We hire out decorating and event equipment, and customers keep asking for pictures printed straight onto indoor walls.
We want a vertical wall printing robot with UV-cured ink that stands up to rough hire use.

1. Picture height 1,800 mm; width at least 1.7 m from one setting-up; lower edge no more than 600 mm above the floor.
2. Scan speed 70 m/min over the whole picture height. No joints visible from 2 m.
3. Six inks (cyan, magenta, yellow, black, white, varnish), 0.6 kg on board. Nozzles and white ink must survive a week idle.
4. Walls lean by up to 25 mm over the picture height, and a 15 mm skirting board stays in place. Floors are out of level by up to 20 mm.
5. It works under a 2.9 m ceiling, takes no more than 0.9 m of depth from the wall, and runs at 10 to 35 °C.
6. For the van: nothing longer than 3.0 m, 100 kg in all, parting without tools into items of at most 60 kg.
7. 230 V mains, 350 W on average. It must take our C13 mains leads and the USB B cables of our laptops.
8. Hirers get one hour's training. There must be a stop button, nothing may start by itself when the mains returns, and no moving part may trap a hand.
9. Our depot must be able to change any wearing part with hand tools within an hour.
10. We expect to buy 150 a year at 9,500 euros each.
11. The maker should be a general machine builder with welding, machining, sheet-metal work, coating, printing of plastics and electrical assembly, and with suppliers for castings, mouldings, extrusions, circuit boards, rubber and drives.

## Design

**What the floor does to the picture**

The picture tops out more than 2.3 m above the floor, so the ground under the wheels matters most. On a wheelbase of 475 mm, a 1 mm ripple under one axle moves the top nozzles by 2,332/475 = 4.9 mm. A machine that drives freely on the floor would be cheaper and shorter, but it can't hide its joints on a hirer's floor. I lay a track and level that once.

The track is two rails on five sleepers at 650 mm pitch, with ten M14 feet. With one diameter of thread left in each locking sleeve, the feet adjust over about 28 mm, against the 20 asked. The tyres run on the rails' decks, beside outer walls that guide them with 0.7 mm of play. No stock profile has deck, wall and slot in one, and at 2 × 2.664 m × 150 = 800 m a year the rail earns its own die. Sleepers, frame and mast are slotted aluminium profile, sawn and drilled. Spring pins in the sleepers stand in the rails' slots and set the gauge.

The feet stand 620 mm apart on 120 mm bases, so the track is 740 deep. The depth limit would allow a little more, but every millimetre of foot toward the wall is one the head must reach past.

**Carrying the head at 70 m/min**

For the mast I compare one heavy post with a ladder of two. The head hangs 300 to 423 mm toward the wall, and that moment wants a wide base. Two 40 × 40 posts, 320 over their outer faces with four rungs between, give roller rows 350 apart.

Ground rails 2 m long would guide the carriage best, but they take several hundred euros out of a 9,500 euro machine. Six turned acetal rollers run in the posts' outer slots instead. Eccentric spacers on the near row set the preload, and a roller changes with one M8 bolt.

A 20 mm screw of this length whips well below 1,000 rpm. At 20 mm lead it would have to turn at 3,500, so the lift is a toothed belt. A 24-tooth pulley moves it 120 mm a turn, and through 5:1 the motor runs at 70,000/120 × 5 = 2,917 rpm, inside its 3,000. A 1.27 N m servo gives 1.27 × 5/0.0191 = 332 N, about 300 after losses, and 600 at peak. Carriage, head slide and ink weigh about 10 kg, so holding takes 100 N. With the rotor's share I count 16 kg of effective mass, and stopping on the way down takes 16 × 1.167²/(2 × 500) = 22 mm. The motor has a spring-applied brake, because the belt alone would let the carriage fall.

I tension the belt to 450 N a strand. A full-force stop on the way down puts 10 × (31 + 10) = 410 N through it, since the rest of the force brakes the rotor. At the bottom nearly all of that comes off the short lower strand, which is left with some 50 N and does not go slack. The gearbox shaft carries 900 N sideways at rest, and about 1,470 if the drive presses the carriage onto its lower buffer, which is why I buy reinforced output bearings rated at 1,500. That spares only 2%, and the belt pulls 25 mm out on a 35 mm shaft, so the supplier must confirm the rating there or the driver must press less hard.

The belt runs behind the far post, and the strand that holds the carriage lies 204 mm from the mast's middle. Its pull tilts the carriage, so I spread the far rollers to 80 mm pitch. The top far roller and the lowest near one stand 160 apart and take 300 × 204/160 = 383 N at rated pull, and 410 × 204/160 = 523 N in each full-force stop on the way down; how long the acetal lasts under that has to be tested. The carriage plate is 5 mm steel, bent forward into a tunnel for the cable chain. That tunnel would open like a hairpin under the roller load, so a 4 mm yoke is welded along each edge to close it.

The one UV lamp sits 36 mm above the nozzles. The machine therefore rises empty, prints downward and then steps on. Of 1,885 mm between the limit sensors, 36 go to the lamp and 38 to turning round, which leaves 1,811 at full speed. The lowest line is 505 mm above the floor.

**Stepping without a visible joint**

The print head covers 33.8 mm a swath. A 2 N m closed-loop stepper drives the rear axle through 10:1 and a 2:1 belt. That could give 2 × 20/0.0575 = 700 N before losses, but the tyres slip at about 145. The need is only some 40 N: 52 kg at 0.5 m/s², plus rolling. One motor turn is 18 mm of travel, so the encoder's 4,000 counts are far finer than the tyre. A tyre 0.1 mm off in diameter puts 0.03 mm into each step, so the TPU is moulded oversize on its hub and the tread turned true to the bore. An eccentric bush squares the nozzle rows to the scan.

The mast is soft along the track: 3 × 69,000 × 2 × 105,000/2,200³ = 4 N/mm at its top. The trolley therefore steps with the carriage at the bottom.

**Following the wall**

With the feet against the skirting, a wall that leans away lies 385 mm from the track's middle at the floor and 417 at the picture's top. The nozzle guard reaches 423. Drawn in to 300, it leaves about 85 mm to the wall, room to put on the cap by hand. The slide is a 12 mm miniature rail in a milled arm, moved by a Tr8 × 2 screw that locks itself. At 100 N the screw needs about 0.11 N m, and the motor holds 0.42. Two ultrasonic probes measure the gap. They can't read below 20 mm, so their faces sit 21 behind the guard.

At 20 mm/s against a 1,167 mm/s scan, the head follows a slope of 17 mm per metre. The brief's lean is 14.

**Ink, power and hirers**

Six 100 ml tanks ride above the head, so the dampers have valves that open only on suction. A pump stirs the white. A printed cap with a rubber seal sticks magnetically to the nozzle guard when idle, and a syringe on its port primes the lines.

Covers and control box are bent 1.2 mm steel. At 150 a year a mould for each would swallow the price. The box holds 48 V and 24 V supplies, drivers and a safety relay. The relay closes only on a reset button, so neither releasing the stop nor returning mains starts a drive or the lamp. Lamp, lift brake and reach motor hang behind it. The box's fan and the ink pump don't yet, and could run again with the mains, so they must move to the reach motor's branch. Together they draw 5.4 W, or 0.23 A, and would bring it to 1.9 A on a 2.5 A fuse.

Three cables for the carriage leave the box through glands, rise in a fixed chain to the second rung and hang from there in a travelling chain of 27 links to the carriage. One ends at a board there; the arm's channel takes the other two on to the head, with the ink tubes above the rail.

**Building and mending it**

The track comes first, then the frame, box base with its electrics, axles, lift drive and box cover. The mast is built flat and stood on its beam. The carriage runs on from above before idler, top stop and belt close the way. A jack screw tensions the belt. Four M6 screws release the front axle, and a worn tyre is changed with its hub.

**Against the brief**

The changes that I ask for below aren't in the model that follows yet, and each of them holds up its release.

- Picture: height met, 1,811 mm. Width met, 1,929 between limits. Lower edge met, 505, or 521 with the track fully raised.
- Speed: to be tested. The drive is sized for it, but only with full-force turns and 11 mm of height to spare. Invisible joints: to be tested, since nothing measures tyre slip.
- Ink load: met, 0.6 kg, as six times 100 ml weigh over 600 g. A week idle: to be tested; there is no automatic purge or wiper.
- Lean and skirting: met, though on a wall that leans away the guard could go only 6 mm past the wall's face at the top. A short bump at full speed is not followed.
- Floor: met, 28 mm.
- Ceiling: met, 2,567 mm with carriage and feet at their highest. Depth: met as drawn, 787 at full lean; whether the light curtains and the further-out feet asked for below fit into the 113 left is open.
- Temperature: to be tested. I expect 11 K in the box from 120 W at half the fan's flow.
- Length: met, 2,720 mm. Mass: to be weighed; my estimate is 75 kg and a tally of pieces runs to 85, both without light curtains, claws and longer sleepers. The trolley lifts off without tools at about 52 kg, the track at 33.
- Mains and USB sockets: met, a C14 inlet and a USB B socket in the box's door. 350 W: to be metered.
- Stop: met, the button opens the relay, which cuts drives and lamp. Restart: missed as drawn, since fan and ink pump don't wait behind the relay; once they are moved there, the white rests until someone presses reset. Trapping: missed. The belts' nips are filled, but the carriage passes the rungs closely and the belt runs open, so hirers must keep people back. Light curtains round the machine must do that instead, and halt every drive before a hand gets in; the reset button must move from the box's door to a place outside them, in sight of the whole track but out of reach from it. How far out the curtains stand follows from a stopping test, and may cost depth, mass and price.
- One hour's training: to be tested.
- One-hour repairs: to be tested. Cables have no plugs at the box and will be slowest.
- Price: not costed. Slot-running rollers, stock profile, bent covers and the missing encoder strip serve it.
- Maker: met, the made pieces need only the trades listed, with rails, tyres and circuit boards from suppliers.

Three more weak spots remain. A push along the track of about 52 × 9.81 × 0.237/2.365 = 51 N at the mast's top tips the trolley, so rough hire use is missed. A full-force turn at the top can lift its front wheels for a moment, so the ramp needs trying. Claws in the rails' side grooves must hold the trolley down, with a hand latch so that it still lifts off; that latch has to be worked out, as the grooves' sloping flanks push a lifted claw out. Across the track, trolley and track together then tip at about 85 × 9.81 × 0.31/2.5 = 103 N, so how much further out the room-side feet must stand has to be worked out. The lower limit sensor leaves 23 mm for a 22 mm stop, and the buffers aren't meant for an unbraked arrival. A millisecond's delay uses up that 1 mm, so the lower vane must trip earlier, out of the 11 mm of height to spare, and buffers for 16 × 1.167²/2 = 11 J have to be worked out.

design.py (build123d, millimetres) builds the pieces and their assembly, and ends with product, the parts list, where each made piece names the folder of its shop programs. Its other words: bodies: what moves as one, the first standing still; joins: how the copies of a body hold; joints: a tree, each at 0 in the pose drawn; lifts_off: kept on by its weight, or free to be pulled out; stops: copies that meet at the end of a range; loops: pins that close a linkage; couples: gears, screws, belts and cables; cables: drawn only; order: each copy with the way it comes from, and how far; show: about six seconds of the product at work; limp: a chain's hinge; yearly: how many are made in a year; spec: the ratings, loads, sizes and flows of such a product; drives: what moves each axis; tools: tool points with their payload; unit: two parts of one bought reducer or screw. Part 1 of 5:

FILE: design.py
"""Rail-guided vertical UV wall printer, 1,800 mm version: x runs along the track, y points at the wall."""
import math
from contextlib import contextmanager
from functools import cache
from itertools import zip_longest

from build123d import *


# ---- Profile, series 40 with slot 8, and its fittings
PROFILE = 40
HALF = PROFILE / 2
SLOT_W, SLOT_LIP, SLOT_DEEP, SLOT_ROOM, SLOT_FLOOR, SLOT_VEE = 8.2, 4.5, 12.2, 20, 13.2, 2
CORE_BORE, CORE_TAP, VOID, VOID_WALL = 6.8, 22, 6, 2
GUSSET_SHORT, GUSSET_LONG, GUSSET_W, GUSSET_LEG, GUSSET_WEB = 40, 60, 38, 5, 3
GUSSET_HOLES = (30, 32)  # from the corner, on the short and the long leg
GUSSET_TAB_W, GUSSET_TAB_H, GUSSET_SHORT_TAB, GUSSET_LONG_TABS = 8, 3, (4, 9.5), [(10, 16), (48, 54)]
END_CAP_T, END_CAP_NOTCH, END_CAP_PEG = 3, (9, 5), 10
CLEAR = {3: 3.4, 4: 4.5, 5: 5.5, 6: 6.6, 8: 9}  # clearance holes
PITCH = {3: 0.5, 4: 0.7, 5: 0.8, 6: 1, 8: 1.25}
CLINCH_HOLE, BLIND_BORE, WASHER_T = {3: 4.2, 4: 5.4}, 4, 1.6
SHEET, PLATE, SEAM = 1.2, 5, 0.2  # covers, brackets, gap at a folded corner
FOLD = 2 * SHEET  # outer bend radius of the covers

# ---- Track
SLEEPER_W, SLEEPER_L, SLEEPER_Z, SLEEPER_PITCH, SLEEPERS = 60, 680, 50, 650, 5
FOOT_Y, FOOT_D, FOOT_H, FOOT_RIM, FOOT_TOP = 310, 120, 25, 5, 26
STUD_D, STUD_TOP, STUD_BALL = 14, 120, 15
SLEEVE_D, SLEEVE_L = 20, 78
SLEEVE_THREAD, SLEEVE_BORE, SLEEVE_KEY_WAY, TOMMY_D, TOMMY_AT = 42, 50, 8, 6, 66
RAIL_L, RAIL_W, RAIL_H, RAIL_Y, RAIL_WALL, RAIL_WALL_H = 2664, 60, 45, 240, 5, 82
RAIL_Z = SLEEPER_Z + PROFILE
RAIL_TOP = RAIL_Z + RAIL_H
RAIL_SLOT_V, RAIL_SLOT_DEEP, RAIL_DECK = -17, 14, 6
RAIL_WAIST_Z, RAIL_WAIST_DEEP = (16, 21, 27, 32), 4
GAUGE_PIN_D, GAUGE_PIN_L, GAUGE_PIN_OUT, GAUGE_PIN_U = 8, 14, 4.5, 17  # they stand in the rails' slots and set the gauge
RAIL_PORTS, PORT_D, PORT_TAP, END_PLATE_T = (7.5, 37.5), 4.2, 16, 3  # the ports take the splice pins of a further section
END_BUFFER_X, END_BUFFER_D, END_BUFFER_H, END_BUFFER_V = 1300, 40, 35, 9.5
TRACK_VANE, TRACK_VANE_SCREWS, TRACK_VANE_UP, TRACK_TRIP = (40, 23), 28, 15, 25  # the travel sensor trips 25 before the buffers

# ---- Trolley
TROLLEY_X, BASE_L, BASE_W, BASE_Z = -50, 550, 420, 260
BASE_TOP = BASE_Z + PROFILE
SIDE_Y, CROSS_X = BASE_W / 2 - HALF, BASE_L / 2 - HALF
WHEELBASE, WHEEL_D, WHEEL_W, HUB_D, WHEEL_PLAY = 475, 115, 45, 76, 0.7
TYRE_SIDE_D, TYRE_BEVEL = 98, 3
TYRE_WALL, HUB_RIM_D, HUB_BORE, SPACER_BORE = 6, 103, 17.03, 17.1
TYRE_SQUEEZE = 0.2  # under the weight of the machine
AXLE_Z = RAIL_TOP + WHEEL_D / 2 - TYRE_SQUEEZE
WHEEL_OUT = RAIL_Y + RAIL_W / 2 - WHEEL_PLAY
AXLE_D, JOURNAL_D, KEY_L, KEY_GRIP, AXLE_TAP = 20, 17, 20, 0.02, 16
CAP_D, CAP_T, SPACER_D = 35, 5, 21
B6903, B688, B608 = (17, 30, 7), (8, 16, 5), (8, 22, 7)  # ball bearings: bore, outside, width
BLOCK_W, BLOCK_T, BLOCK_SCREWS, BLOCK_TAP, BLOCK_BORE = 38, 20, 22, 14, 26
BLOCK_SEAT, IDLER_SEAT = B6903[1] - 0.02, B608[1] - 0.01  # N7 and M7
BLOCK_TONGUE_W, BLOCK_TONGUE_L = 14, 52  # bears the travel sensor
BLOCK_H = BASE_Z - PLATE - AXLE_Z
AXLE_SHOULDER = SIDE_Y + BLOCK_T / 2 - B6903[2]
AXLE_END = WHEEL_OUT - CAP_T - 1
SPACER_L = WHEEL_OUT - WHEEL_W - SIDE_Y - BLOCK_T / 2
TO_BUFFER = END_BUFFER_X - END_BUFFER_D / 2 - math.sqrt((WHEEL_D / 2) ** 2 - (AXLE_Z - RAIL_TOP - END_BUFFER_H) ** 2)  # of an axle
WHEEL_KEY_Y = WHEEL_OUT - WHEEL_W + 20
AXLE_PLATE_L, AXLE_PLATE_W, AXLE_PLATE_TAB = 95, 60, 42
AXLE_PLATE_HOLES = [(35, 0), (WHEELBASE / 2 - CROSS_X, -15.5)]  # toward the trolley's middle, and outward

# ---- Mast
MAST_X, MAST_W, MAST_TOP = -117, 320, 2500
POST_Y = MAST_W / 2 - HALF
RUNG_Z = (765, 1370, 1925, MAST_TOP - HALF)
BAR_Z, BAR_L, BAR_W, BAR_T, BAR_CORNER, BAR_SCREWS = 952, 260, 60, 10, 8, 30

# ---- Belt drives, HTD 5M, 15 wide
BELT_PITCH, BELT_W, BELT_BACK, BELT_LAND, BELT_TOOTH = 5, 15, 1.17, 0.57, 2.06
PULLEY_FACE, PULLEY_FLANGE, PULLEY_HUB_L = 17, 1.5, 8
PULLEY_L = PULLEY_HUB_L + PULLEY_FACE + 2 * PULLEY_FLANGE
PULLEY_MID = PULLEY_L - PULLEY_FLANGE - PULLEY_FACE / 2
SHAFT_L, COLLAR_D, COLLAR_SCREW = 35, 32, (11.5, 11)
KEYS = {12: (4, 1.8), 16: (5, 2.3), 17: (5, 2.3), 20: (6, 2.8)}  # DIN 6885: width, depth in the hub
TRAVEL_TEETH, AXLE_TEETH, TRAVEL_RATIO = 16, 32, 10
TRAVEL_CENTRES, TRAVEL_Z, TRAVEL_FACE_Y = 169.5, 346, -134
TRAVEL_X = TROLLEY_X + WHEELBASE / 2 - math.sqrt(TRAVEL_CENTRES**2 - (TRAVEL_Z - AXLE_Z) ** 2)
TRAVEL_BELT_Y = TRAVEL_FACE_Y - SHAFT_L + PULLEY_L - PULLEY_MID
TRAVEL_GEAR = dict(side=57, pilot=38.1, square=47.14, screw=5, length=60, shaft=12, motor_shaft=8)
LIFT_TEETH, LIFT_RATIO, LIFT_Y, LIFT_Z, IDLER_Z, LIFT_FACE_X = 24, 5, 185, 352.5, 2477.5, -55
LIFT_R = LIFT_TEETH * BELT_PITCH / (2 * math.pi)
LIFT_BELT_X = LIFT_FACE_X - SHAFT_L + PULLEY_L - PULLEY_MID
LIFT_GEAR = dict(side=60, pilot=50, square=49.5, screw=5, length=78, shaft=16, motor_shaft=14)  # its output bearings carry both strands of the lift belt
LIFT_BRACKET_W, LIFT_BRACKET_H, LIFT_FOOT_L, LIFT_TAB_L, LIFT_FOOT_SCREWS = 68, 105, 94, 54, (17, 82)
LIFT_DOWN, LIFT_UP, BUFFER = 23, 1910, 15  # 1,885 between the limit sensors: 1,800 printed, 36 from nozzles to lamp, and room to turn round
LOWER_TRIP, UPPER_TRIP = LIFT_DOWN, 25  # from each sensor's trip to its buffer; the drive stops the carriage in 22 going down and 16 going up
LOWER_BUFFER_D, LOWER_BUFFER_H, LOWER_BUFFER_STUD, LOWER_BUFFER_TAP = 25, 20, 18, 6  # its steel face takes the edge of the carriage's wing
IDLER_BLOCK_U, IDLER_BLOCK_V, IDLER_BLOCK_SCREWS, IDLER_ARM_V = (-9, HALF), (-85, 18), (-62, 8), -46  # from the far post's rear slot and the idler's axis
JACK_TAB_U, JACK_TAB_L, JACK_TAB_V, JACK_AT, JACK_GAP, JACK_L = (5, HALF), 25, -100, (17, 12.5), 12, 30
JACK_BRACKET_L, JACK_BRACKET_SCREWS = 60, (-24, -50)
TOP_STOP_W, TOP_STOP_H, TOP_STOP_SCREWS, BUFFER_TAP, FLAG_TAP = 20, 48, (30, 41), 10, 7
FLAG_Y, FLAG_W, FLAG_T, FLAG_SCREWS, FLAG_SLOT, FLAG_AT = 219, 10, 2, 9, 18, 17  # steel vanes that the limit sensors pass
LIFT_GUARD = dict(radius=23, wide=28, long=45, thick=26, screws=[(0, 30), (0, 39)])  # blocks that fill the nips between belt and pulley
TRAVEL_GUARD = dict(radius=29.5, wide=33, long=48, thick=28.6, screws=[(3, 35), (7, 43)])
GUARD_SINK, GUARD_TAP = 5.6, 8
TRAVEL_LEAN = math.degrees(math.atan2(TROLLEY_X + WHEELBASE / 2 - TRAVEL_X, TRAVEL_Z - AXLE_Z))

# ---- Carriage, from the middle of the mast at the height of the middle near roller
CARRIAGE_Z = 448
ROLLER_D, ROLLER_W, ROLLER_PITCH, ROLLER_Y, ROLLER_PLAY = 36, 14, 40, 175, 0.05
FAR_ROLLERS_Z = (-40, 40, 120)  # the top one and the lowest near one, 160 apart, take the moment of the belt's pull
SHIM_D, SHIM_T, POST_SPACER_D, ECCENTRIC, SPIGOT_D = 10.5, 2, 14, 0.8, 12
ROLLER_RIB = SHIM_T - 0.1  # so that the bolt clamps the inner rings only
BEARING_OUT = SHIM_T / 2 + B688[2]
IDLER_OUT, IDLER_BORE = SHIM_T / 2 + B608[2], 18
PLATE_BACK, PLATE_Z, PLATE_NEAR = -38, (-56, 59), -200
PLATE_FRONT = PLATE_BACK - PLATE
SPIGOT_L, STUD_HOLE, SPACER_HOLE, ROLLER_BORE, ROLLER_SEAT = 4.5, 8.2, 8.1, 13.6, B688[1] - 0.04
ROLLER_FLANK = ROLLER_Y - MAST_W / 2 + SLOT_W / 2 + SLOT_VEE - ROLLER_PLAY  # radius + half width, anywhere on the 45 degree flank
ROLLER_SPACER_L = -PLATE_BACK - BEARING_OUT - SHIM_T
TUNNEL_X, TUNNEL_Y = -92, (-72, 18)  # the way of the hanging chain
CROWN = TUNNEL_X - PLATE
WING_Y, WING_END, WING_Z = LIFT_Y + LIFT_R + BELT_BACK, 110, (0, 68)  # the flange that carries the belt clamp
EAR_Y, EAR_TOP = (110, 160), 136  # bears the top far roller; where it starts at its root and at its top
YOKE_T, YOKE_X, YOKE_Y, YOKE_NECK_X, YOKE_NEAR = 4, (-122, -24), (-97, 47), -72, -183  # ribs welded along both edges of the plate
CLAMP_X, CLAMP_Z, CLAMP_W, CLAMP_L, CLAMP_T, CLAMP_SCREWS = LIFT_BELT_X - MAST_X, 32, 40, 65, 8, (29, 40)
CLAMP_CHANNEL, CLAMP_GROOVE, CLAMP_TEETH = (BELT_W + 0.6, BELT_BACK + BELT_LAND - 0.14), (3, 3.9), 13  # width and depth
CHAIN_END_Z, CHAIN_SCREWS, CABLE_HOLE_D, CABLE_HOLE_X, CABLE_HOLES_Z = -44, 46, 10, -80, (-8, 8, 30)
GROMMET_D, GROMMET_BORE, GROMMET_LIP = 13.5, 7.4, 1.5
COVER_X, COVER_Y, COVER_Z, COVER_LIP = -142, (-200, 60), (-58, 63), 15
COVER_MID = sum(COVER_Y) / 2
COVER_SCREWS = [(COVER_Y[0] + 8.5, -20), (COVER_Y[0] + 8.5, 20), (COVER_Y[1] + 8.5, -45), (COVER_Y[1] + 8.5, 47)]
COVER_GATE_X, COVER_GATE_Z = -117, 37
DISPLAY_Z, WINDOW, LCD_BOARD, LCD_HOLES, LCD_POST = 17, (100, 26), (122, 44), (115, 37), 10
KEY_Z, KEY_PITCH, KEY_D, KEYS_N = -16, 25, 14, 4
KEY_BOARD, KEY_BOARD_HOLES, KEY_BOARD_Z, KEY_POST = (110, 38), [(u, -12) for u in (-50, 0, 50)] + [(u, 14) for u in (-50, 50)], -25, 12
TRAY_X, TRAY_Y, TRAY_TOP, TRAY_EAR = (-152, -29), (-202, 73), 110, 22
TRAY_SCREWS = [(x, y) for x in (-98, -60) for y in (COVER_Y[0] + 8.5, COVER_Y[1] - 8.5)]
INKS, INK_PITCH, INK_WINDOW_D, INK_WINDOW_Z = 6, 45, 22, 92
TANK_X, TANK_D, TANK_H, STIR_PORTS_Z, BARB = -128, 43, 84, (14, 60), 6
TANK_Y = [sum(TRAY_Y) / 2 + (k - (INKS - 1) / 2) * INK_PITCH for k in range(INKS)]
TUBE_HOLE, PUMP_AT, PUMP_SCREWS = (-87, -110, 20), (-58, -160), 36
HOOD_GAP = 6  # to the mast, toward which the hood nods when the rising carriage is braked
HOOD_X, HOOD_Y, HOOD_EAVE, HOOD_TOP, HOOD_RIDGE, HOOD_NOTCH = (-161, -HALF - HOOD_GAP), (TRAY_Y[0] - SHEET, 88.4), 150, 193, -95, -80
HOOD_SCREWS, HOOD_POST = [(-110, 122), (-65, 122)], 15
HOOD_LEDGE, HOOD_PLAY, EAR_LEAD = 10.5, 0.3, 4  # the ledges lie on the tray's rim, and its ears stand between them
BOARD_T = 1.6
SLIDE_BOARD, SLIDE_BOARD_HOLES, SLIDE_BOARD_Y, SLIDE_POST = (76, 100), (68, 92), -126, 6
SLIDE_PLUGS = {"24 V": (-3, -8), "head": (-28, -26), "keys": (-18, -42), "motor": (-28, 12), "home": (-20, 43), "top": (-8, 43), "bottom": (4, 43), "display": (19, 43), "pump": (-28, 28)}
KEY_PLUG, SIGNAL_PLUG_H, POWER_PLUG_H = (20, -12), 7, 12

GUIDE_L, GUIDE_H, GUIDE_PITCH, GUIDE_Y = 200, 13, 25, -81.5  # miniature rail 12
RUNNER_L, RUNNER_HOLES, RUNNER_Y = 34.7, (15, 20), (-42, 0)
ARM_H, ARM_T, ARM_WEB, ARM_FLANGE, ARM_REAR = 65, 16, 5, 8, -193
ARM_SEAT = CROWN - GUIDE_H
ARM_FRONT = ARM_SEAT - ARM_WEB
ARM_BUFFER, ARM_END_TAP, ARM_SCREW_U, ARM_PIN_U, ARM_PIN_D, ARM_PIN_L, ARM_PIN_BORE = 10, 13, 11, 4.5, 3, 12, 7
ARM_FLAG, ARM_FLAG_H, ARM_FLAG_TAP, FLAG_GATE = (ARM_FRONT + 6, -36), 15, 6, (15, 49)  # steel post that the home sensor sees
REACH_IN = RUNNER_Y[1] + RUNNER_L / 2 - GUIDE_Y - GUIDE_L / 2
REACH_OUT = RUNNER_Y[0] - RUNNER_L / 2 - GUIDE_Y + GUIDE_L / 2
SCREW_X, SCREW_L, SCREW_LEAD, STEPPER_Y, NEMA17 = -70, 150, 2, 69, (42.3, 31, 22)  # side, hole square, pilot
REACH_BRACKET_T, REACH_BRACKET_W, REACH_FOOT, REACH_FOOT_SCREWS = 3, 48, 24, [(16, -17), (16, 17)]
MOTOR_FLOAT, MOTOR_WASHER = 1, (3.2, 9, 0.8)  # the motor floats so far until it is tightened, with the slide run in
NUT_Y, NUT_BLOCK_T, NUT_BLOCK_H, NUT_BLOCK_SCREWS, NUT_BLOCK_TAP, NUT_BORE, NUT_PCD = 82, 10, 25, 14, 11, 10.4, 16
SENSOR, SENSOR_HOLES, SENSOR_SPOT = (32, 10, 6), (17, 27), 5
HOME_SENSOR_AT, WING_SENSORS_X = (-32, 42), (HALF - BUFFER / 2, 103)
UPPER_SPOT = 15  # the upper sensor lies so far under the wing's edge, out of the buffer's reach
UPPER_SENSOR_X, UPPER_SENSOR_Z = WING_SENSORS_X[0] + SENSOR_SPOT, WING_Z[1] - UPPER_SPOT

# ---- Head box, from the middle of its rear edge on the outer face
HEAD_X, HEAD_Y, HEAD_W, HEAD_L, HEAD_H, HEAD_T, GUARD_T = -134, 151, 80, 150, 108, 1.5, 3
HEAD_FRONT = HEAD_L - GUARD_T
NOZZLE_X, NOZZLE_Z, NOZZLE, NOZZLE_BODY, NOZZLE_RECESS = 38, -1, (38, 22), (54, 40, 26), 0.3
NOZZLE_SCREWS = [(NOZZLE_X + u, NOZZLE_Z + v) for u, v in ((-16, -17), (16, -17), (0, 17))]
SKEW_THROW, SKEW_D, SKEW_FLATS, SKEW_FLANGE, NOZZLE_PLAY = 0.4, 5, 8, 1.2, 0.8  # the head swings 0.7 degrees each way about its first screw
GUARD_SCREWS, DRIVER_WAY = [(x, z) for x in (7.5, HEAD_W - 7.5) for z in (-42, 42)], 7.5
LAMP_Z, LAMP, LAMP_BODY = 35, (36, 12), (54, 30, 80)
LAMP_SCREWS = [(NOZZLE_X - 23, LAMP_Z), (NOZZLE_X + 23, LAMP_Z)]
LAMP_OUTLET, LAMP_OUTLET_Y, DUCT_WALL, DUCT_END_WALL, INSERT = (54, 22.8), 104.5, 1.2, 9, (4, 6)
HEAD_CAP_T, HEAD_CAP_RIM, HEAD_CAP_PLAY, HEAD_CAP_AT, MAGNET_D, CAP_MAGNETS = 8, 2.2, 0.3, (-100, 120), 8, [(-31, -20), (31, 20)]
CAP_SEAL, CAP_SEAL_LIP, CAP_PORT_D = (38, 24, 6), 1.2, 4
DAMPER, DAMPER_PITCH = (6.5, 28, 32), 7.5
PROBE_BLOCK, PROBE_BLOCK_AT, PROBE_U, PROBE_V, LASER_U, LASER_V = (58, 30, 10), (20, 117), 18, 12, 47, 12
PROBE_THREAD, PROBE_D, PROBE_L, LASER_D, PROBE_BLOCK_SCREWS, PROBE_BLOCK_TAP = 18, 20, 40, 12, (4, 34), 9
PROBE_COLLAR_D, PROBE_COLLAR = 23, (-20, -14)
LID_LIP, LID_SPAN, LID_SCREWS_Y, SLIP = 14, (8, 108), (22, 94), 0.25  # play a side in a folded, coated box
HEAD_BOARD, HEAD_BOARD_AT, HEAD_BOARD_HOLES, HEAD_POST = (60, 60), (42, -16), (52, 52), 8
HEAD_SOCKETS = {"ribbon": ((25, 0), (6, 32), 4), "data": ((-25, 0), (7, 32), 6), "lower": ((0, -24), (32, 7), 6), "upper": ((0, 24), (32, 7), 6)}
TOP_CABLE_AT = (45, 22)
BULKHEAD_X, BULKHEAD_T, BULKHEAD_SCREWS_X, BULKHEAD_TAP, SCREW_WAY = (4, 76), 6, (36, 68), 7, 12
BUSH_AT, BUSH, BUSH_WALL, BUSH_LIP, BUSH_PLAY = (29.5, 18.5), (14, 12), 1, 2, 0.3  # lines the ways of cables and tubes

# ---- Drag chains: the lean of each link from plumb, counted from the fixed end
CHAIN_PITCH, CHAIN_W, CHAIN_H, CHAIN_SIDE, CHAIN_SKIN, CHAIN_STUD = 43, 70, 20, 5, 2, 6
FEED_GAP, LINK_GAP, LINK_BEND = 3, 12.5, 63  # between the covers of two links, and the angle at which they meet
CHAIN_Y, CHAIN_START = sum(TUNNEL_Y) / 2, (-15, 22)  # first pin, from the top slot of the second rung
STRAND_LEANS, TAUT_LEANS = (40, 12, 6, 3, 2, 1, 0, 0, 0, -1, -3, -5, -7, -7, -8, -10, -17, -18, -16, -7, -1), (40, -6, -6)
LINKS, BIGHT_AT, BIGHT_BEND, END_KINK = 27, 23.5, 50, 42
FEED_LEANS, FEED_END = (10, 11, 10, 7, 5, 2, 0, -2, -5, -7, -10, -11, -10), 36

# ---- Control box, from the foot of its side toward the mast, on the track's middle
BOX_X, BOX_L, BOX_Y, BOX_H, BOX_LIP, BOX_LAP = -25, 250, (-205, 135), 253, 16, 24
LAP_PLAY = 0.4  # four coats of powder take up 0.3 of it
BOX_SCREW_IN, BOX_SCREWS_Z, DOOR_SCREWS_Z = 9, (25, 215), (25, 215, 241)
GLANDS = [(12, 30, 185), (16, 70, 216), (20, 66, 163)]  # thread, place
SERVO_GLANDS = [(16, 129, 122), (12, 181, 122)]
STOP_AT, STOP_HOLE = (192, 205), 22.3
BOX_BEAM_X, BOX_CROSS_X = HALF, TROLLEY_X + CROSS_X - BOX_X
BOX_FEET = [(90, -SIDE_Y), (BOX_CROSS_X, -SIDE_Y), (BOX_CROSS_X, 105)]
BELT_WINDOW = (118, 192, 22)
TRAVEL_BRACKET_X, TRAVEL_BRACKET_H, TRAVEL_FOOT_L, TRAVEL_FOOT_Y = (106, 244), 80, 74, (-108, -80)
MOUNT_X, MOUNT_T, MOUNT_Y, MOUNT_TOP, MOUNT_FOOT, MOUNT_FEET_Y = 55, 2, (-162, 131), 249, 8, (-150, 105)
SUPPLY_Y, SUPPLY_Z, SUPPLY_HOLES, SUPPLY_48, SUPPLY_24, SUPPLY_GAP = -27.5, (71, 192.5), (150, 50), (225, 124, 41), (215, 115, 30), 4
DRIVER, DRIVER_Y, DRIVER_Z, DRIVER_SCREWS = (76, 118, 34), (-54, 92), 69, 110
CONTACTOR, CONTACTOR_AT, CONTACTOR_SCREWS = (45, 50, 57), (15, 108), 60
STRIP_AT, STRIP_SCREWS, STRIP_BASE = (-140, 110), 50, 8
MAIN_BOARD, MAIN_BOARD_AT, MAIN_BOARD_HOLES = (160, 90), (-70, 195), (150, 80)
LOCK_BOARD, LOCK_BOARD_AT, LOCK_BOARD_HOLES, BOX_POST = (112, 74), (72, 205), (104, 66), 10
MAIN_SOCKETS = {"24 V": ((-73, 0), (10, 16), 9), "USB": ((72, 10), (16, 12), 11),
                **{name: ((22 * k - 55, -39), (16, 8), 9) for k, name in enumerate(("data", "limit", "travel", "encoder", "lift", "ready"))}}  # middle, size, height
LOCK_PLUGS = {"24 V": (-39, 29), "relay": (-13, 29), "carriage": (21, 29), "fan": (42, 29),
              "controller": (-39, -29), "contactor": (-23, -29), "lamp": (-7, -29), "ready": (10, -29), "servo": (32, -29)}
RELAY, RELAY_AT, RELAY_SCREWS, RESET_AT = (22.5, 90, 97), (183, -8), 99, (20, 170)
FAN_AT, FAN, FAN_HOLES, EARTH_AT, DOOR_EARTH_AT = (170, 185), (80, 25), 71.5, (200, 60), (10, 48)
COVER_EARTH_AT, TAG_T, TAG_L, TOOTHED_T = (180, 50), 0.8, 16, 0.5
RESISTOR_AT, RESISTOR, RESISTOR_HOLES, RESISTOR_FOOT, RESISTOR_TAGS = (146, 75), (65, 47.5, 24), (35, 37), 3.7, 88
INLET_AT, INLET_CUT, INLET_SCREWS, USB_AT, USB_HOLE = (80, 60), (27.5, 47.5), 40, (80, 125), 22.3
VENT_AT, VENT, VENT_PITCH, VENTS = (32, 25), (100, 4), 10, 21  # the fan draws its air in over the two supplies
LIMIT_HOLE_AT = (202, -57)

CUT = Mode.SUBTRACT
BASED = (Align.CENTER, Align.CENTER, Align.MIN)


# ---------------------------------------------------------------- features
def across(axis, at):
    """The sketch plane square to an axis; it is drawn in (y, z), (x, z) or (x, y)."""
    return {"x": Plane.YZ.offset(at), "y": Plane.XZ.offset(-at), "z": Plane.XY.offset(at)}[axis]


def span(middle, size):
    return middle - size / 2, middle + size / 2


def grid(middle, sides):
    return [(u, v) for u in span(middle[0], sides[0]) for v in span(middle[1], sides[1])]


def block(x, y, z, mode=Mode.ADD):
    with Locations((sum(x) / 2, sum(y) / 2, sum(z) / 2)):
        Box(abs(x[1] - x[0]), abs(y[1] - y[0]), abs(z[1] - z[0]), mode=mode)


def rods(axis, spots, d, ends, mode=Mode.ADD):
    with Locations(across(axis, sum(ends) / 2)), Locations(*spots):
        Cylinder(d / 2, abs(ends[1] - ends[0]), mode=mode)


def holes(axis, spots, d, ends):
    rods(axis, spots, d, ends, CUT)


def countersinks(axis, spots, thread, face, into):
    """Seats for ISO 10642 heads in a face; into is +1 or -1 along the axis."""
    head, deep = 2.24 * thread, (2.24 * thread - CLEAR[thread]) / 2
    radii = (head / 2, CLEAR[thread] / 2)[:: into * (-1 if axis == "y" else 1)]
    with Locations(across(axis, face + into * deep / 2)), Locations(*spots):
        Cone(*radii, deep, mode=CUT)


def outline(points):
    """A closed sketch through (u, v) or (u, v, corner radius)."""
    twice_area = sum(a[0] * b[1] - b[0] * a[1] for a, b in zip(points, [*points[1:], points[0]]))
    with BuildSketch() as sketch:
        Polygon(*[p[:2] for p in (points if twice_area > 0 else points[::-1])], align=None)
        for u, v, r in [p for p in points if len(p) > 2]:
            fillet(sketch.vertices().sort_by_distance((u, v, 0))[0], r)
    return sketch.sketch


def prism(axis, sketch, ends, mode=Mode.ADD):
    extrude(across(axis, ends[0]) * sketch, amount=ends[1] - ends[0], dir=[float(axis == a) for a in "xyz"], mode=mode)


def slots(axis, spots, length, width, ends, turn=0):
    with BuildSketch() as sketch:
        with Locations(*spots):
            SlotOverall(length, width, rotation=turn)
    return extrude(across(axis, ends[0]) * sketch.sketch, amount=ends[1] - ends[0], dir=[float(axis == a) for a in "xyz"], mode=Mode.PRIVATE)


def turned(points, mode=Mode.ADD):
    """Revolves (radius, z) about the z axis."""
    revolve(Plane.XZ * outline(points), Axis.Z, mode=mode)


def beside(points, left):
    """The line that runs at a distance to the left of a polyline."""
    ways = [(Vector(b) - Vector(a)).normalized() for a, b in zip(points, points[1:])]
    shifted = []
    for p, a, b in zip(points, [ways[0], *ways], [*ways, ways[-1]]):
        q = Vector(p) + Vector(-a.Y - b.Y, a.X + b.X) * (left / (1 + a.dot(b)))
        shifted.append((q.X, q.Y))
    return shifted


def flanges(axis, face, t, ends):
    """Sheet of thickness t to the left of the line of one face, bent with an inner radius of t."""
    other = beside(face, t)
    turns = [(b[0] - a[0]) * (c[1] - b[1]) > (b[1] - a[1]) * (c[0] - b[0]) for a, b, c in zip(face, face[1:], face[2:])]
    first = [face[0], *[(*p, 2 * t if left else t) for p, left in zip(face[1:], turns)], face[-1]]
    second = [other[0], *[(*p, t if left else 2 * t) for p, left in zip(other[1:], turns)], other[-1]]
    prism(axis, outline(first + second[::-1]), ends)


# ---------------------------------------------------------------- track
def t_slot(deep=SLOT_DEEP):
    """The slot's corners as (along the face, depth)."""
    half = [(SLOT_W / 2 + SLOT_VEE, 0), (SLOT_W / 2, SLOT_VEE), (SLOT_W / 2, SLOT_LIP), (SLOT_ROOM / 2, SLOT_LIP), (SLOT_ROOM / 2, deep - (SLOT_ROOM - SLOT_FLOOR) / 2), (SLOT_FLOOR / 2, deep)]
    return [(-u, d) for u, d in half] + half[::-1]


def slotted_section(width):
    """Outline and voids of a profile with one slot in each face."""
    w, rim = width / 2, []
    for (cos, sin), reach, half in (((1, 0), HALF, w), ((0, 1), w, HALF), ((-1, 0), HALF, w), ((0, -1), w, HALF)):
        side = [(u, d - reach) for u, d in t_slot()] + [(half - 0.8, -reach), (half, 0.8 - reach)]
        rim += [(u * cos - v * sin, u * sin + v * cos) for u, v in side]
    inner = HALF - VOID_WALL - VOID
    void = [(inner, inner), (w - VOID_WALL, inner), (w - VOID_WALL, HALF - VOID_WALL), (inner, HALF - VOID_WALL)]
    voids = [[(a * u, b * v) for u, v in void] for a in (-1, 1) for b in (-1, 1)]
    if width > PROFILE:
        voids += [[(a * u, v) for u, v in ((11, -7), (w - SLOT_DEEP - VOID_WALL, -7), (w - SLOT_DEEP - VOID_WALL, 7), (11, 7))] for a in (-1, 1)]
    return rim, voids


def waist(face, inward):
    """The groove along a side of the rail, from below."""
    return [(face + inward * deep, z) for deep, z in zip((0, RAIL_WAIST_DEEP, RAIL_WAIST_DEEP, 0), RAIL_WAIST_Z)]


def rail_section():
    """Outline and chambers of the rail, from the middle of its underside; the guide wall is at +v."""
    w, out, skin, boss = RAIL_W / 2, RAIL_W / 2 + RAIL_WALL, 2.5, 5
    rim = [(-w, 0), *[(RAIL_SLOT_V + u, d) for u, d in t_slot(RAIL_SLOT_DEEP)], (out, 0), *waist(out, -1), (out, RAIL_WALL_H), (w, RAIL_WALL_H), (w, RAIL_H), (-w, RAIL_H), *waist(-w, 1)[::-1]]
    top = RAIL_H - RAIL_DECK
    web = [(boss, top), (boss, RAIL_PORTS[1] - boss), (skin / 2, RAIL_PORTS[1] - boss - 3), (skin / 2, RAIL_SLOT_DEEP + skin)]
    inner = [(skin + RAIL_WAIST_DEEP - w, RAIL_SLOT_DEEP + skin), *waist(skin - w, 1)[2:], (skin - w, top), *[(-v, z) for v, z in web]]
    outer = [(boss, RAIL_PORTS[0] + boss), (boss, skin), (out - skin, skin), *waist(out - skin, -1), (out - skin, top), *web]
    return rim, [inner, outer]


def extrusion(section, length):
    rim, voids = section
    prism("x", outline(rim), span(0, length))
    for void in voids:
        prism("x", outline(void), span(0, length), CUT)


GAUGE_PINS = [(s * (RAIL_Y + RAIL_SLOT_V), -s * GAUGE_PIN_U) for s in (-1, 1)]
TRACK_VANES_X = [round(WHEELBASE - TO_BUFFER + TRACK_TRIP - TRACK_VANE[0] / 2), round(TO_BUFFER - TRACK_TRIP + TRACK_VANE[0] / 2)]
TRACK_VANE_HOLES = [(u, RAIL_H - RAIL_DECK / 2) for u in span(0, TRACK_VANE_SCREWS)]
RAIL_VANE_SCREWS = [(u - x, z) for x in TRACK_VANES_X for u, z in TRACK_VANE_HOLES]


def make_sleeper():
    with BuildPart() as sleeper:
        extrusion(slotted_section(SLEEPER_W), SLEEPER_L)
        holes("x", [(0, 0)], CORE_BORE, span(0, SLEEPER_L))
        holes("z", [(-FOOT_Y, 0), (FOOT_Y, 0)], STUD_D, (-HALF, HALF))  # M14
        bolts = [(s * (RAIL_Y + RAIL_SLOT_V), 0) for s in (-1, 1)]
        holes("z", bolts, CLEAR[6], (-HALF, HALF))
        holes("z", bolts, 11, (-HALF, SLOT_LIP + 0.5 - HALF))  # lets the screw's head through the lips
        holes("z", GAUGE_PINS, GAUGE_PIN_D, (HALF + GAUGE_PIN_OUT - GAUGE_PIN_L, HALF))
    return sleeper.part


def make_rail():
    with BuildPart() as rail:
        extrusion(rail_section(), RAIL_L)
        ports = [(0, z) for z in RAIL_PORTS]
        holes("x", ports, PORT_D, span(0, RAIL_L))
        for s in (-1, 1):
            holes("x", ports, 5, (s * RAIL_L / 2, s * (RAIL_L / 2 - PORT_TAP)))  # M5
        holes("z", [(s * END_BUFFER_X, END_BUFFER_V) for s in (-1, 1)], 8, (RAIL_H - RAIL_DECK, RAIL_H))  # M8
        holes("y", RAIL_VANE_SCREWS, 3, (-RAIL_W / 2, FLAG_TAP - RAIL_W / 2))  # M3
    return rail.part


def make_end_plate():
    half = [(RAIL_W / 2, 0, 1), *[(v, z, 3) for v, z in waist(RAIL_W / 2, -1)], (RAIL_W / 2, RAIL_H, 1)]
    with BuildPart() as plate:
        prism("z", outline(half + [(-v, z, r) for v, z, r in half[::-1]]), (0, END_PLATE_T))
        holes("z", [(0, z) for z in RAIL_PORTS], CLEAR[5], (0, END_PLATE_T))
    return plate.part


def make_track_vane():
    """From the foot of the rail's inner face."""
    (long, high), top = TRACK_VANE, RAIL_H + TRACK_VANE_UP
    with BuildPart() as vane:
        prism("y", outline([(u, z, 2) for u, z in ((-long / 2, top - high), (long / 2, top - high), (long / 2, top), (-long / 2, top))]), (-FLAG_T, 0))
        holes("y", TRACK_VANE_HOLES, CLEAR[3], (-FLAG_T, 0))
    return vane.part


def make_locking_sleeve():
    with BuildPart() as sleeve:
        Cylinder(SLEEVE_D / 2, SLEEVE_L, align=BASED)
        chamfer(sleeve.edges().filter_by(GeomType.CIRCLE), 0.5)
        holes("z", [(0, 0)], STUD_D, (0, SLEEVE_THREAD))  # M14
        holes("z", [(0, 0)], STUD_D - 2, (0, SLEEVE_BORE))
        holes("z", [(0, 0)], SLEEVE_KEY_WAY, (0, SLEEVE_L))  # the key reaches the stud's socket through it
        holes("x", [(0, TOMMY_AT)], TOMMY_D, span(0, SLEEVE_D))  # for a pin spanner
    return sleeve.part


# ---------------------------------------------------------------- frame and mast
def profile(length, tapped_ends=(), bolts=()):
    """A length of 40 x 40 along x; bolts cross it along z, their heads sunk in the lower slot."""
    with BuildPart() as bar:
        extrusion(slotted_section(PROFILE), length)
        holes("x", [(0, 0)], CORE_BORE, span(0, length))
        for s in tapped_ends:
            holes("x", [(0, 0)], 8, (s * length / 2, s * (length / 2 - CORE_TAP)))  # M8
        for x in bolts:
            holes("z", [(x, 0)], CLEAR[8], (-HALF, HALF))
            holes("z", [(x, 0)], 14, (-HALF, SLOT_LIP + 0.5 - HALF))
    return bar.part


def make_cross_member():
    return profile(BASE_W, bolts=(-SIDE_Y, SIDE_Y))


def make_side_member():
    return profile(BASE_L - 2 * PROFILE, tapped_ends=(-1, 1))


def make_mast_beam():
    return profile(BASE_W - 2 * PROFILE, bolts=(-POST_Y, POST_Y))


def make_box_beam():
    return profile(BASE_W - 2 * PROFILE)


def make_post():
    return profile(MAST_TOP - BASE_TOP, tapped_ends=(-1,))


def make_rung():
    return profile(MAST_W - 2 * PROFILE)


def make_chain_bar():
    with BuildPart() as bar:
        block((0, BAR_L), span(0, BAR_W), (0, BAR_T))
        fillet(bar.edges().filter_by(Axis.Z), BAR_CORNER)
        holes("z", [(HALF, v) for v in span(0, BAR_SCREWS)], CLEAR[6], (0, BAR_T))
    return bar.part


# ---------------------------------------------------------------- running gear
def axle_plate(hand):
    """From the top of the bearing block; x points to the trolley's middle, hand * y outward."""
    with BuildPart() as plate:
        end, tab, inner = AXLE_PLATE_L / 2, AXLE_PLATE_TAB - AXLE_PLATE_L / 2, HALF - AXLE_PLATE_W
        prism("z", outline([(u, hand * v, 3) for u, v in ((-end, HALF), (end, HALF), (end, -HALF), (tab, -HALF), (tab, inner), (-end, inner))]), (0, PLATE))
        holes("z", [(u, hand * v) for u, v in AXLE_PLATE_HOLES], CLEAR[6], (0, PLATE))
        screws = [(u, 0) for u in span(0, BLOCK_SCREWS)]
        holes("z", screws, CLEAR[5], (0, PLATE))
        countersinks("z", screws, 5, PLATE, -1)
    return plate.part


def make_left_axle_plate():
    return axle_plate(1)


def make_right_axle_plate():
    return axle_plate(-1)


def bearing_block_outline(tongue=False):
    w = BLOCK_W / 2
    foot = [(w, -10, 15), (BLOCK_TONGUE_W / 2, -BLOCK_TONGUE_L, 3)] if tongue else [(w, -w, 15)]
    return outline([*[(-u, v, r) for u, v, r in foot], *foot[::-1], (w, BLOCK_H), (-w, BLOCK_H)])


def bearing_block(driven=False):
    """z along the axle, outward; y up."""
    with BuildPart() as housing:
        prism("z", bearing_block_outline(driven), (-BLOCK_T, 0))
        holes("z", [(0, 0)], BLOCK_BORE, (-BLOCK_T, 0))
        holes("z", [(0, 0)], BLOCK_SEAT, (-B6903[2], 0))
        chamfer(housing.edges().filter_by(GeomType.CIRCLE).filter_by(lambda e: abs(e.radius - BLOCK_SEAT / 2) < 0.01 and e.is_closed).sort_by(Axis.Z)[-1], 0.3)
        holes("y", [(u, -BLOCK_T / 2) for u in span(0, BLOCK_SCREWS)], 5, (BLOCK_H - BLOCK_TAP, BLOCK_H))  # M5
        if driven:
            holes("z", BLOCK_GUARD_SCREWS, 4, (-BLOCK_T, GUARD_TAP - BLOCK_T))  # M4
            holes("z", BLOCK_SENSOR_SCREWS, 3, (-FLAG_TAP, 0))  # M3
    return housing.part


BLOCK_GUARD_SCREWS = [tuple(Vector(p).rotate(Axis.Z, TRAVEL_LEAN))[:2] for p in TRAVEL_GUARD["screws"]]
BLOCK_SENSOR_SCREWS = [(0, u - BLOCK_TONGUE_L) for u in SENSOR_HOLES]


def make_bearing_block():
    return bearing_block()


def make_drive_block():
    return bearing_block(driven=True)


def axle(keyways):
    with BuildPart() as shaft:
        half = [(0, AXLE_END), (JOURNAL_D / 2 - 0.5, AXLE_END), (JOURNAL_D / 2, AXLE_END - 0.5), (JOURNAL_D / 2, AXLE_SHOULDER), (AXLE_D / 2, AXLE_SHOULDER)]
        turned(half + [(r, -z) for r, z in half[::-1]])
        for s in (-1, 1):
            holes("z", [(0, 0)], 6, (s * AXLE_END, s * (AXLE_END - AXLE_TAP)))  # M6
        for d, z in keyways:
            wide, in_hub = KEYS[d]
            add(slots("x", [(0, z)], KEY_L, wide - KEY_GRIP, (d / 2 + in_hub - wide - 0.3, d), 90), mode=CUT)  # P9
    return shaft.part


WHEEL_KEYWAYS = [(JOURNAL_D, -WHEEL_KEY_Y), (JOURNAL_D, WHEEL_KEY_Y)]
PULLEY_KEYWAY = (AXLE_D, TRAVEL_BELT_Y + PULLEY_MID - PULLEY_L / 2)


def make_front_axle():
    return axle(WHEEL_KEYWAYS)


def make_drive_axle():
    return axle([*WHEEL_KEYWAYS, PULLEY_KEYWAY])


def make_wheel_spacer():
    with BuildPart() as spacer:
        Cylinder(SPACER_D / 2, SPACER_L, align=BASED)
        Hole(SPACER_BORE / 2)
    return spacer.part


HUB_RIM = [(HUB_D / 2, 0), (HUB_D / 2, TYRE_WALL), (HUB_RIM_D / 2, TYRE_WALL), (HUB_RIM_D / 2, WHEEL_W - TYRE_WALL), (HUB_D / 2, WHEEL_W - TYRE_WALL), (HUB_D / 2, WHEEL_W)]


def make_wheel_hub():
    with BuildPart() as hub:
        bore = HUB_BORE / 2
        turned([(bore, 0.5), (bore + 0.5, 0), *HUB_RIM, (CAP_D / 2 + 0.25, WHEEL_W), (CAP_D / 2 + 0.25, WHEEL_W - CAP_T), (bore, WHEEL_W - CAP_T)])
        block((0, JOURNAL_D / 2 + KEYS[JOURNAL_D][1]), span(0, KEYS[JOURNAL_D][0]), (0, WHEEL_W), CUT)
    return hub.part


def make_tyre():
    with BuildPart() as tyre:
        turned([*HUB_RIM, (TYRE_SIDE_D / 2, WHEEL_W), (WHEEL_D / 2, WHEEL_W - TYRE_BEVEL), (WHEEL_D / 2, TYRE_BEVEL), (TYRE_SIDE_D / 2, 0)])
    return tyre.part


def make_hub_cap():
    with BuildPart() as cap:
        Cylinder(CAP_D / 2, CAP_T, align=BASED)
        Hole(CLEAR[6] / 2)
        countersinks("z", [(0, 0)], 6, CAP_T, -1)
    return cap.part


# ---------------------------------------------------------------- drives
def make_travel_bracket():
    """From the box's floor, under the gearbox's axis, at its face."""
    x = [u + BOX_X - TRAVEL_X for u in TRAVEL_BRACKET_X]
    axis_z = TRAVEL_Z - BASE_TOP - SHEET
    with BuildPart() as bracket:
        flanges("x", [(-PLATE, TRAVEL_BRACKET_H), (-PLATE, 0), (TRAVEL_FOOT_L - PLATE, 0)], PLATE, x)
        holes("y", [(0, axis_z)], TRAVEL_GEAR["pilot"] + 0.4, (-PLATE, 0))
        holes("y", grid((0, axis_z), [TRAVEL_GEAR["square"]] * 2), CLEAR[5], (-PLATE, 0))
        add(slots("z", [(BOX_CROSS_X + BOX_X - TRAVEL_X, y - TRAVEL_FACE_Y) for y in TRAVEL_FOOT_Y], 14, CLEAR[6], (0, PLATE)), mode=CUT)  # to tension the belt
    return bracket.part


def make_lift_bracket():
    """From the frame's top, under the gearbox's axis, at the face toward the pulley."""
    tab = (LIFT_BRACKET_H - PLATE, LIFT_BRACKET_H)
    with BuildPart() as bracket:
        flanges("y", [(LIFT_TAB_L, LIFT_BRACKET_H), (0, LIFT_BRACKET_H), (0, 0), (LIFT_FOOT_L, 0)], PLATE, span(0, LIFT_BRACKET_W))
        holes("x", [(0, LIFT_Z - BASE_TOP)], LIFT_GEAR["pilot"] + 0.4, (0, PLATE))
        holes("x", grid((0, LIFT_Z - BASE_TOP), [LIFT_GEAR["square"]] * 2), CLEAR[5], (0, PLATE))
        holes("x", BRACKET_GUARD_SCREWS, 4, (0, PLATE))  # M4
        holes("z", LIFT_FEET, CLEAR[6], (0, PLATE))
        holes("z", LIFT_FEET[:1], 6, tab)  # for the key
        holes("z", [LOWER_BUFFER], 6, tab)  # M6
        holes("z", LOWER_FLAG_SCREWS, 3, tab)  # M3
    return bracket.part


LIFT_FEET = [(u, SIDE_Y - LIFT_Y) for u in LIFT_FOOT_SCREWS]
LOWER_BUFFER = (22, WING_Y + PLATE / 2 - LIFT_Y)
LOWER_FLAG_U = MAST_X + WING_SENSORS_X[1] - LIFT_FACE_X + PLATE
LOWER_FLAG_SCREWS = [(LOWER_FLAG_U, v) for v in span(FLAG_Y - LIFT_Y - FLAG_AT, FLAG_SCREWS)]
BRACKET_GUARD_SCREWS = [(u, LIFT_Z - BASE_TOP + v) for u, v in LIFT_GUARD["screws"]]
IDLER_U, TOP_STOP_U = LIFT_Y - POST_Y, (FLAG_Y - POST_Y - TOP_STOP_W, FLAG_Y - POST_Y)
TOP_STOP_V = CARRIAGE_Z + WING_Z[1] + LIFT_UP + BUFFER - IDLER_Z
IDLER_GUARD_SCREWS = [(IDLER_U + u, -v) for u, v in LIFT_GUARD["screws"]]
UPPER_BUFFER = (-BUFFER / 2, WING_Y + PLATE / 2 - POST_Y)
UPPER_FLAG_SCREWS = [(-BUFFER / 2, TOP_STOP_V + z) for z in span(FLAG_AT, FLAG_SCREWS)]
TOP_STOP_BOLTS = [(TOP_STOP_U[1] - 7, TOP_STOP_V + z) for z in TOP_STOP_SCREWS]


def make_idler_block():
    """A plate on the far post's rear slot, from the height of the idler's axis; the rollers pass in front of it."""
    (u0, u1), (v0, v1), end = IDLER_BLOCK_U, IDLER_BLOCK_V, TOP_STOP_U[1]
    arm = [(u1, v0 + 15), (IDLER_U - 9, IDLER_ARM_V), (IDLER_U + 9, IDLER_ARM_V), (TOP_STOP_U[0] + 1, TOP_STOP_V), (end, TOP_STOP_V, 3), (end, v1, 6)]
    with BuildPart() as plate:
        prism("x", outline([(u0, v0, 3), (u1, v0), *arm, (u0, v1, 3)]), (0, PLATE))
        flanges("y", [(0, v0), (0, JACK_TAB_V), (JACK_TAB_L, JACK_TAB_V)], PLATE, JACK_TAB_U)
        holes("x", [(0, v) for v in IDLER_BLOCK_SCREWS], CLEAR[6], (0, PLATE))
        holes("x", [(IDLER_U, 0)], STUD_HOLE, (0, PLATE))
        holes("x", TOP_STOP_BOLTS, CLEAR[5], (0, PLATE))
        holes("x", IDLER_GUARD_SCREWS, 4, (0, PLATE))  # M4
        holes("z", [JACK_AT], 6, (JACK_TAB_V, JACK_TAB_V + PLATE))  # M6
    return plate.part


def make_jack_bracket():
    """From the face on which the jack screw bears; the screw lifts the idler and tensions the belt."""
    bend = IDLER_BLOCK_V[0] - JACK_TAB_V
    with BuildPart() as bracket:
        block((0, PLATE), IDLER_BLOCK_U, (-JACK_BRACKET_L, -bend))
        flanges("y", [(JACK_TAB_L, 0), (0, 0), (0, -bend)], PLATE, JACK_TAB_U)
        holes("x", [(0, v) for v in JACK_BRACKET_SCREWS], CLEAR[6], (0, PLATE))
    return bracket.part


def make_top_stop():
    """On the front of the idler block; it bears the upper buffer and the vane of the limit sensor."""
    with BuildPart() as stop:
        block((-BUFFER, 0), TOP_STOP_U, (TOP_STOP_V, TOP_STOP_V + TOP_STOP_H))
        holes("x", TOP_STOP_BOLTS, 5, (-BUFFER, 0))  # M5
        holes("z", [UPPER_BUFFER], 4, (TOP_STOP_V, TOP_STOP_V + BUFFER_TAP))  # M4
        holes("y", UPPER_FLAG_SCREWS, 3, (TOP_STOP_U[1] - FLAG_TAP, TOP_STOP_U[1]))  # M3
    return stop.part


def make_upper_vane():
    """Its slot sets the height at which the sensor trips."""
    low, top = -BUFFER - UPPER_SPOT - UPPER_TRIP, FLAG_AT + FLAG_SLOT / 2 + 5
    with BuildPart() as vane:
        prism("y", outline([(u, z, 2) for u, z in ((-FLAG_W / 2, low), (FLAG_W / 2, low), (FLAG_W / 2, top), (-FLAG_W / 2, top))]), (0, FLAG_T))
        add(slots("y", [(0, FLAG_AT)], FLAG_SLOT, CLEAR[3], (0, FLAG_T), 90), mode=CUT)
    return vane.part

def make_lower_vane():
    """Its slot sets the gap to the sensor."""
    with BuildPart() as vane:
        flanges("x", [(-FLAG_AT - FLAG_SLOT / 2 - 4, 0), (FLAG_T, 0), (FLAG_T, LOWER_BUFFER_H + SENSOR_SPOT + LOWER_TRIP)], FLAG_T, span(0, FLAG_W))
        add(slots("z", [(0, -FLAG_AT)], FLAG_SLOT, CLEAR[3], (0, FLAG_T), 90), mode=CUT)
    return vane.part


def nip_guard(radius, wide, long, thick, screws):
    """About the pulley's axis, from the face that it is screwed to; it lies between the strands, toward +y."""
    with BuildPart() as guard:
        block(span(0, wide), (math.sqrt(radius**2 - (wide / 2 - 2) ** 2), long), (-thick, 0))
        fillet(guard.edges().filter_by(Axis.Z).group_by(Axis.Y)[-1], 3)
        holes("z", [(0, 0)], 2 * radius, (-thick, 0))
        holes("z", screws, CLEAR[4], (-thick, 0))
        holes("z", screws, 7.6, (-thick, GUARD_SINK - thick))
    return guard.part


def make_lift_nip_guard():
    return nip_guard(**LIFT_GUARD)


def make_travel_nip_guard():
    return nip_guard(**TRAVEL_GUARD)


# ---------------------------------------------------------------- carriage
ROLLERS_Z = (-ROLLER_PITCH, 0, ROLLER_PITCH)
FAR_STUDS, NEAR_STUDS = [(ROLLER_Y, z) for z in FAR_ROLLERS_Z], [(-ROLLER_Y, z + ECCENTRIC) for z in ROLLERS_Z]
CABLE_HOLES = [(CABLE_HOLE_X, z) for z in CABLE_HOLES_Z]
RUNNER_SCREWS = [p for y in RUNNER_Y for p in grid((y, 0), RUNNER_HOLES)]
CHAIN_END_SCREWS = [(y, CHAIN_END_Z) for y in span(CHAIN_Y, CHAIN_SCREWS)]
SLIDE_BOARD_POSTS = grid((SLIDE_BOARD_Y, 0), SLIDE_BOARD_HOLES)
REACH_BRACKET_SCREWS = [(STEPPER_Y + u, z) for u, z in REACH_FOOT_SCREWS]
CLAMP_BOLTS = grid((CLAMP_X, CLAMP_Z), CLAMP_SCREWS)
HOME_SENSOR_SCREWS = [(HOME_SENSOR_AT[0] - u, HOME_SENSOR_AT[1]) for u in SENSOR_HOLES]
WING_SENSOR_SCREWS = [(UPPER_SENSOR_X - u, UPPER_SENSOR_Z) for u in SENSOR_HOLES] + [(WING_SENSORS_X[1], WING_Z[0] + u) for u in SENSOR_HOLES]
YOKES_Z = (PLATE_Z[0], PLATE_Z[1] - YOKE_T)


def make_carriage_plate():
    y0, y1 = TUNNEL_Y
    web, crown, wing = (PLATE_FRONT, PLATE_BACK), (CROWN, TUNNEL_X), (WING_Y, WING_Y + PLATE)
    with BuildPart() as plate:
        flanges("z", [(PLATE_BACK, PLATE_NEAR), (PLATE_BACK, y0), (TUNNEL_X, y0), (TUNNEL_X, y1), (PLATE_BACK, y1), (PLATE_BACK, WING_Y), (WING_END, WING_Y)], PLATE, (PLATE_Z[0], EAR_TOP))
        prism("x", outline([(PLATE_NEAR, PLATE_Z[1]), (EAR_Y[0], PLATE_Z[1]), (EAR_Y[1], EAR_TOP), (PLATE_NEAR, EAR_TOP)]), (CROWN, PLATE_BACK), CUT)
        for z in YOKES_Z:
            block((CROWN, PLATE_BACK), (YOKE_NEAR, EAR_Y[0]), (z, z + YOKE_T), CUT)
        for edge, level, start, end in ((PLATE_Z[0], WING_Z[0], 22, 46), (EAR_TOP, WING_Z[1], 18, 32)):
            prism("y", outline([(PLATE_BACK + start, edge), (WING_END, edge), (WING_END, level), (PLATE_BACK + end, level)]), wing, CUT)
        holes("x", FAR_STUDS, STUD_HOLE, web)
        holes("x", NEAR_STUDS, SPIGOT_D + 0.1, web)
        holes("x", COVER_SCREWS, CLEAR[4], web)
        holes("x", SLIDE_BOARD_POSTS, 3, web)  # M3
        holes("x", REACH_BRACKET_SCREWS, CLEAR[4], web)
        holes("x", RUNNER_SCREWS, CLEAR[3], crown)
        holes("x", HOME_SENSOR_SCREWS, 3, crown)  # M3
        holes("x", CHAIN_END_SCREWS, CLEAR[4], crown)
        holes("y", CABLE_HOLES, CABLE_HOLE_D, (y0 - PLATE, y0))
        holes("y", CLAMP_BOLTS, CLEAR[4], wing)
        holes("y", WING_SENSOR_SCREWS, 3, wing)  # M3
    return plate.part


def make_yoke():
    """Lies in a notch of the plate's edge and reaches round the tunnel, so that the two rows of rollers can't spread."""
    (front, back), (y0, y1), (t0, t1) = YOKE_X, YOKE_Y, TUNNEL_Y
    tunnel = [(back, t1, 3), (TUNNEL_X, t1, PLATE), (TUNNEL_X, t0, PLATE), (back, t0, 3)]
    near = [(back, y0 - 30), (PLATE_BACK, YOKE_NEAR), (PLATE_FRONT - 8, YOKE_NEAR), (YOKE_NECK_X, y0, 8)]
    far = [(PLATE_FRONT, y1, 8), (PLATE_FRONT, EAR_Y[0]), (PLATE_BACK, EAR_Y[0]), (PLATE_BACK, WING_Y - 6), (PLATE_BACK + 6, WING_Y), (back, WING_Y)]
    with BuildPart() as yoke:
        prism("z", outline([*tunnel, *near, (front, y0, 25), (front, y1, 25), *far]), (0, YOKE_T))
    return yoke.part


def make_belt_clamp():
    """From the middle of the face that lies on the wing; six teeth of each end of the belt lie in its grooves."""
    with BuildPart() as clamp:
        block(span(0, CLAMP_W), span(0, CLAMP_L), (-CLAMP_T, 0))
        block(span(0, CLAMP_CHANNEL[0]), span(0, CLAMP_L), (-CLAMP_CHANNEL[1], 0), CUT)
        grooves = [(0, (k - (CLAMP_TEETH - 1) / 2) * BELT_PITCH) for k in range(CLAMP_TEETH)]
        add(slots("z", grooves, CLAMP_CHANNEL[0] + CLAMP_GROOVE[0], CLAMP_GROOVE[0], (-CLAMP_GROOVE[1], 0)), mode=CUT)
        holes("z", grid((0, 0), CLAMP_SCREWS), 4, (-CLAMP_T, 0))  # M4
    return clamp.part


def make_roller():
    r, w, seat = ROLLER_D / 2, ROLLER_W / 2, ROLLER_SEAT / 2
    half = [(ROLLER_BORE / 2, ROLLER_RIB / 2), (seat, ROLLER_RIB / 2), (seat, w - 0.5), (seat + 0.5, w), (ROLLER_FLANK - w, w), (r, ROLLER_FLANK - r)]
    with BuildPart() as roller:
        turned(half + [(u, -z) for u, z in half[::-1]])
    return roller.part


def make_roller_spacer():
    with BuildPart() as spacer:
        Cylinder(POST_SPACER_D / 2, ROLLER_SPACER_L, align=BASED)
        Hole(SPACER_HOLE / 2)
    return spacer.part


def make_eccentric_spacer():
    with BuildPart() as spacer:
        with BuildSketch():
            RegularPolygon(POST_SPACER_D / 2, 6, major_radius=False)
        extrude(amount=ROLLER_SPACER_L)
        turned([(0, 0), (SPIGOT_D / 2, 0), (SPIGOT_D / 2, 0.3 - SPIGOT_L), (SPIGOT_D / 2 - 0.3, -SPIGOT_L), (0, -SPIGOT_L)])
        holes("z", [(ECCENTRIC, 0)], SPACER_HOLE, (-SPIGOT_L, ROLLER_SPACER_L))  # turning the spacer sets the rollers' preload
    return spacer.part


KEYS_Y = [COVER_MID + (k - (KEYS_N - 1) / 2) * KEY_PITCH for k in range(KEYS_N)]
LCD_POSTS = grid((COVER_MID, DISPLAY_Z), LCD_HOLES)
KEY_POSTS = [(COVER_MID - u, KEY_BOARD_Z + v) for u, v in KEY_BOARD_HOLES]
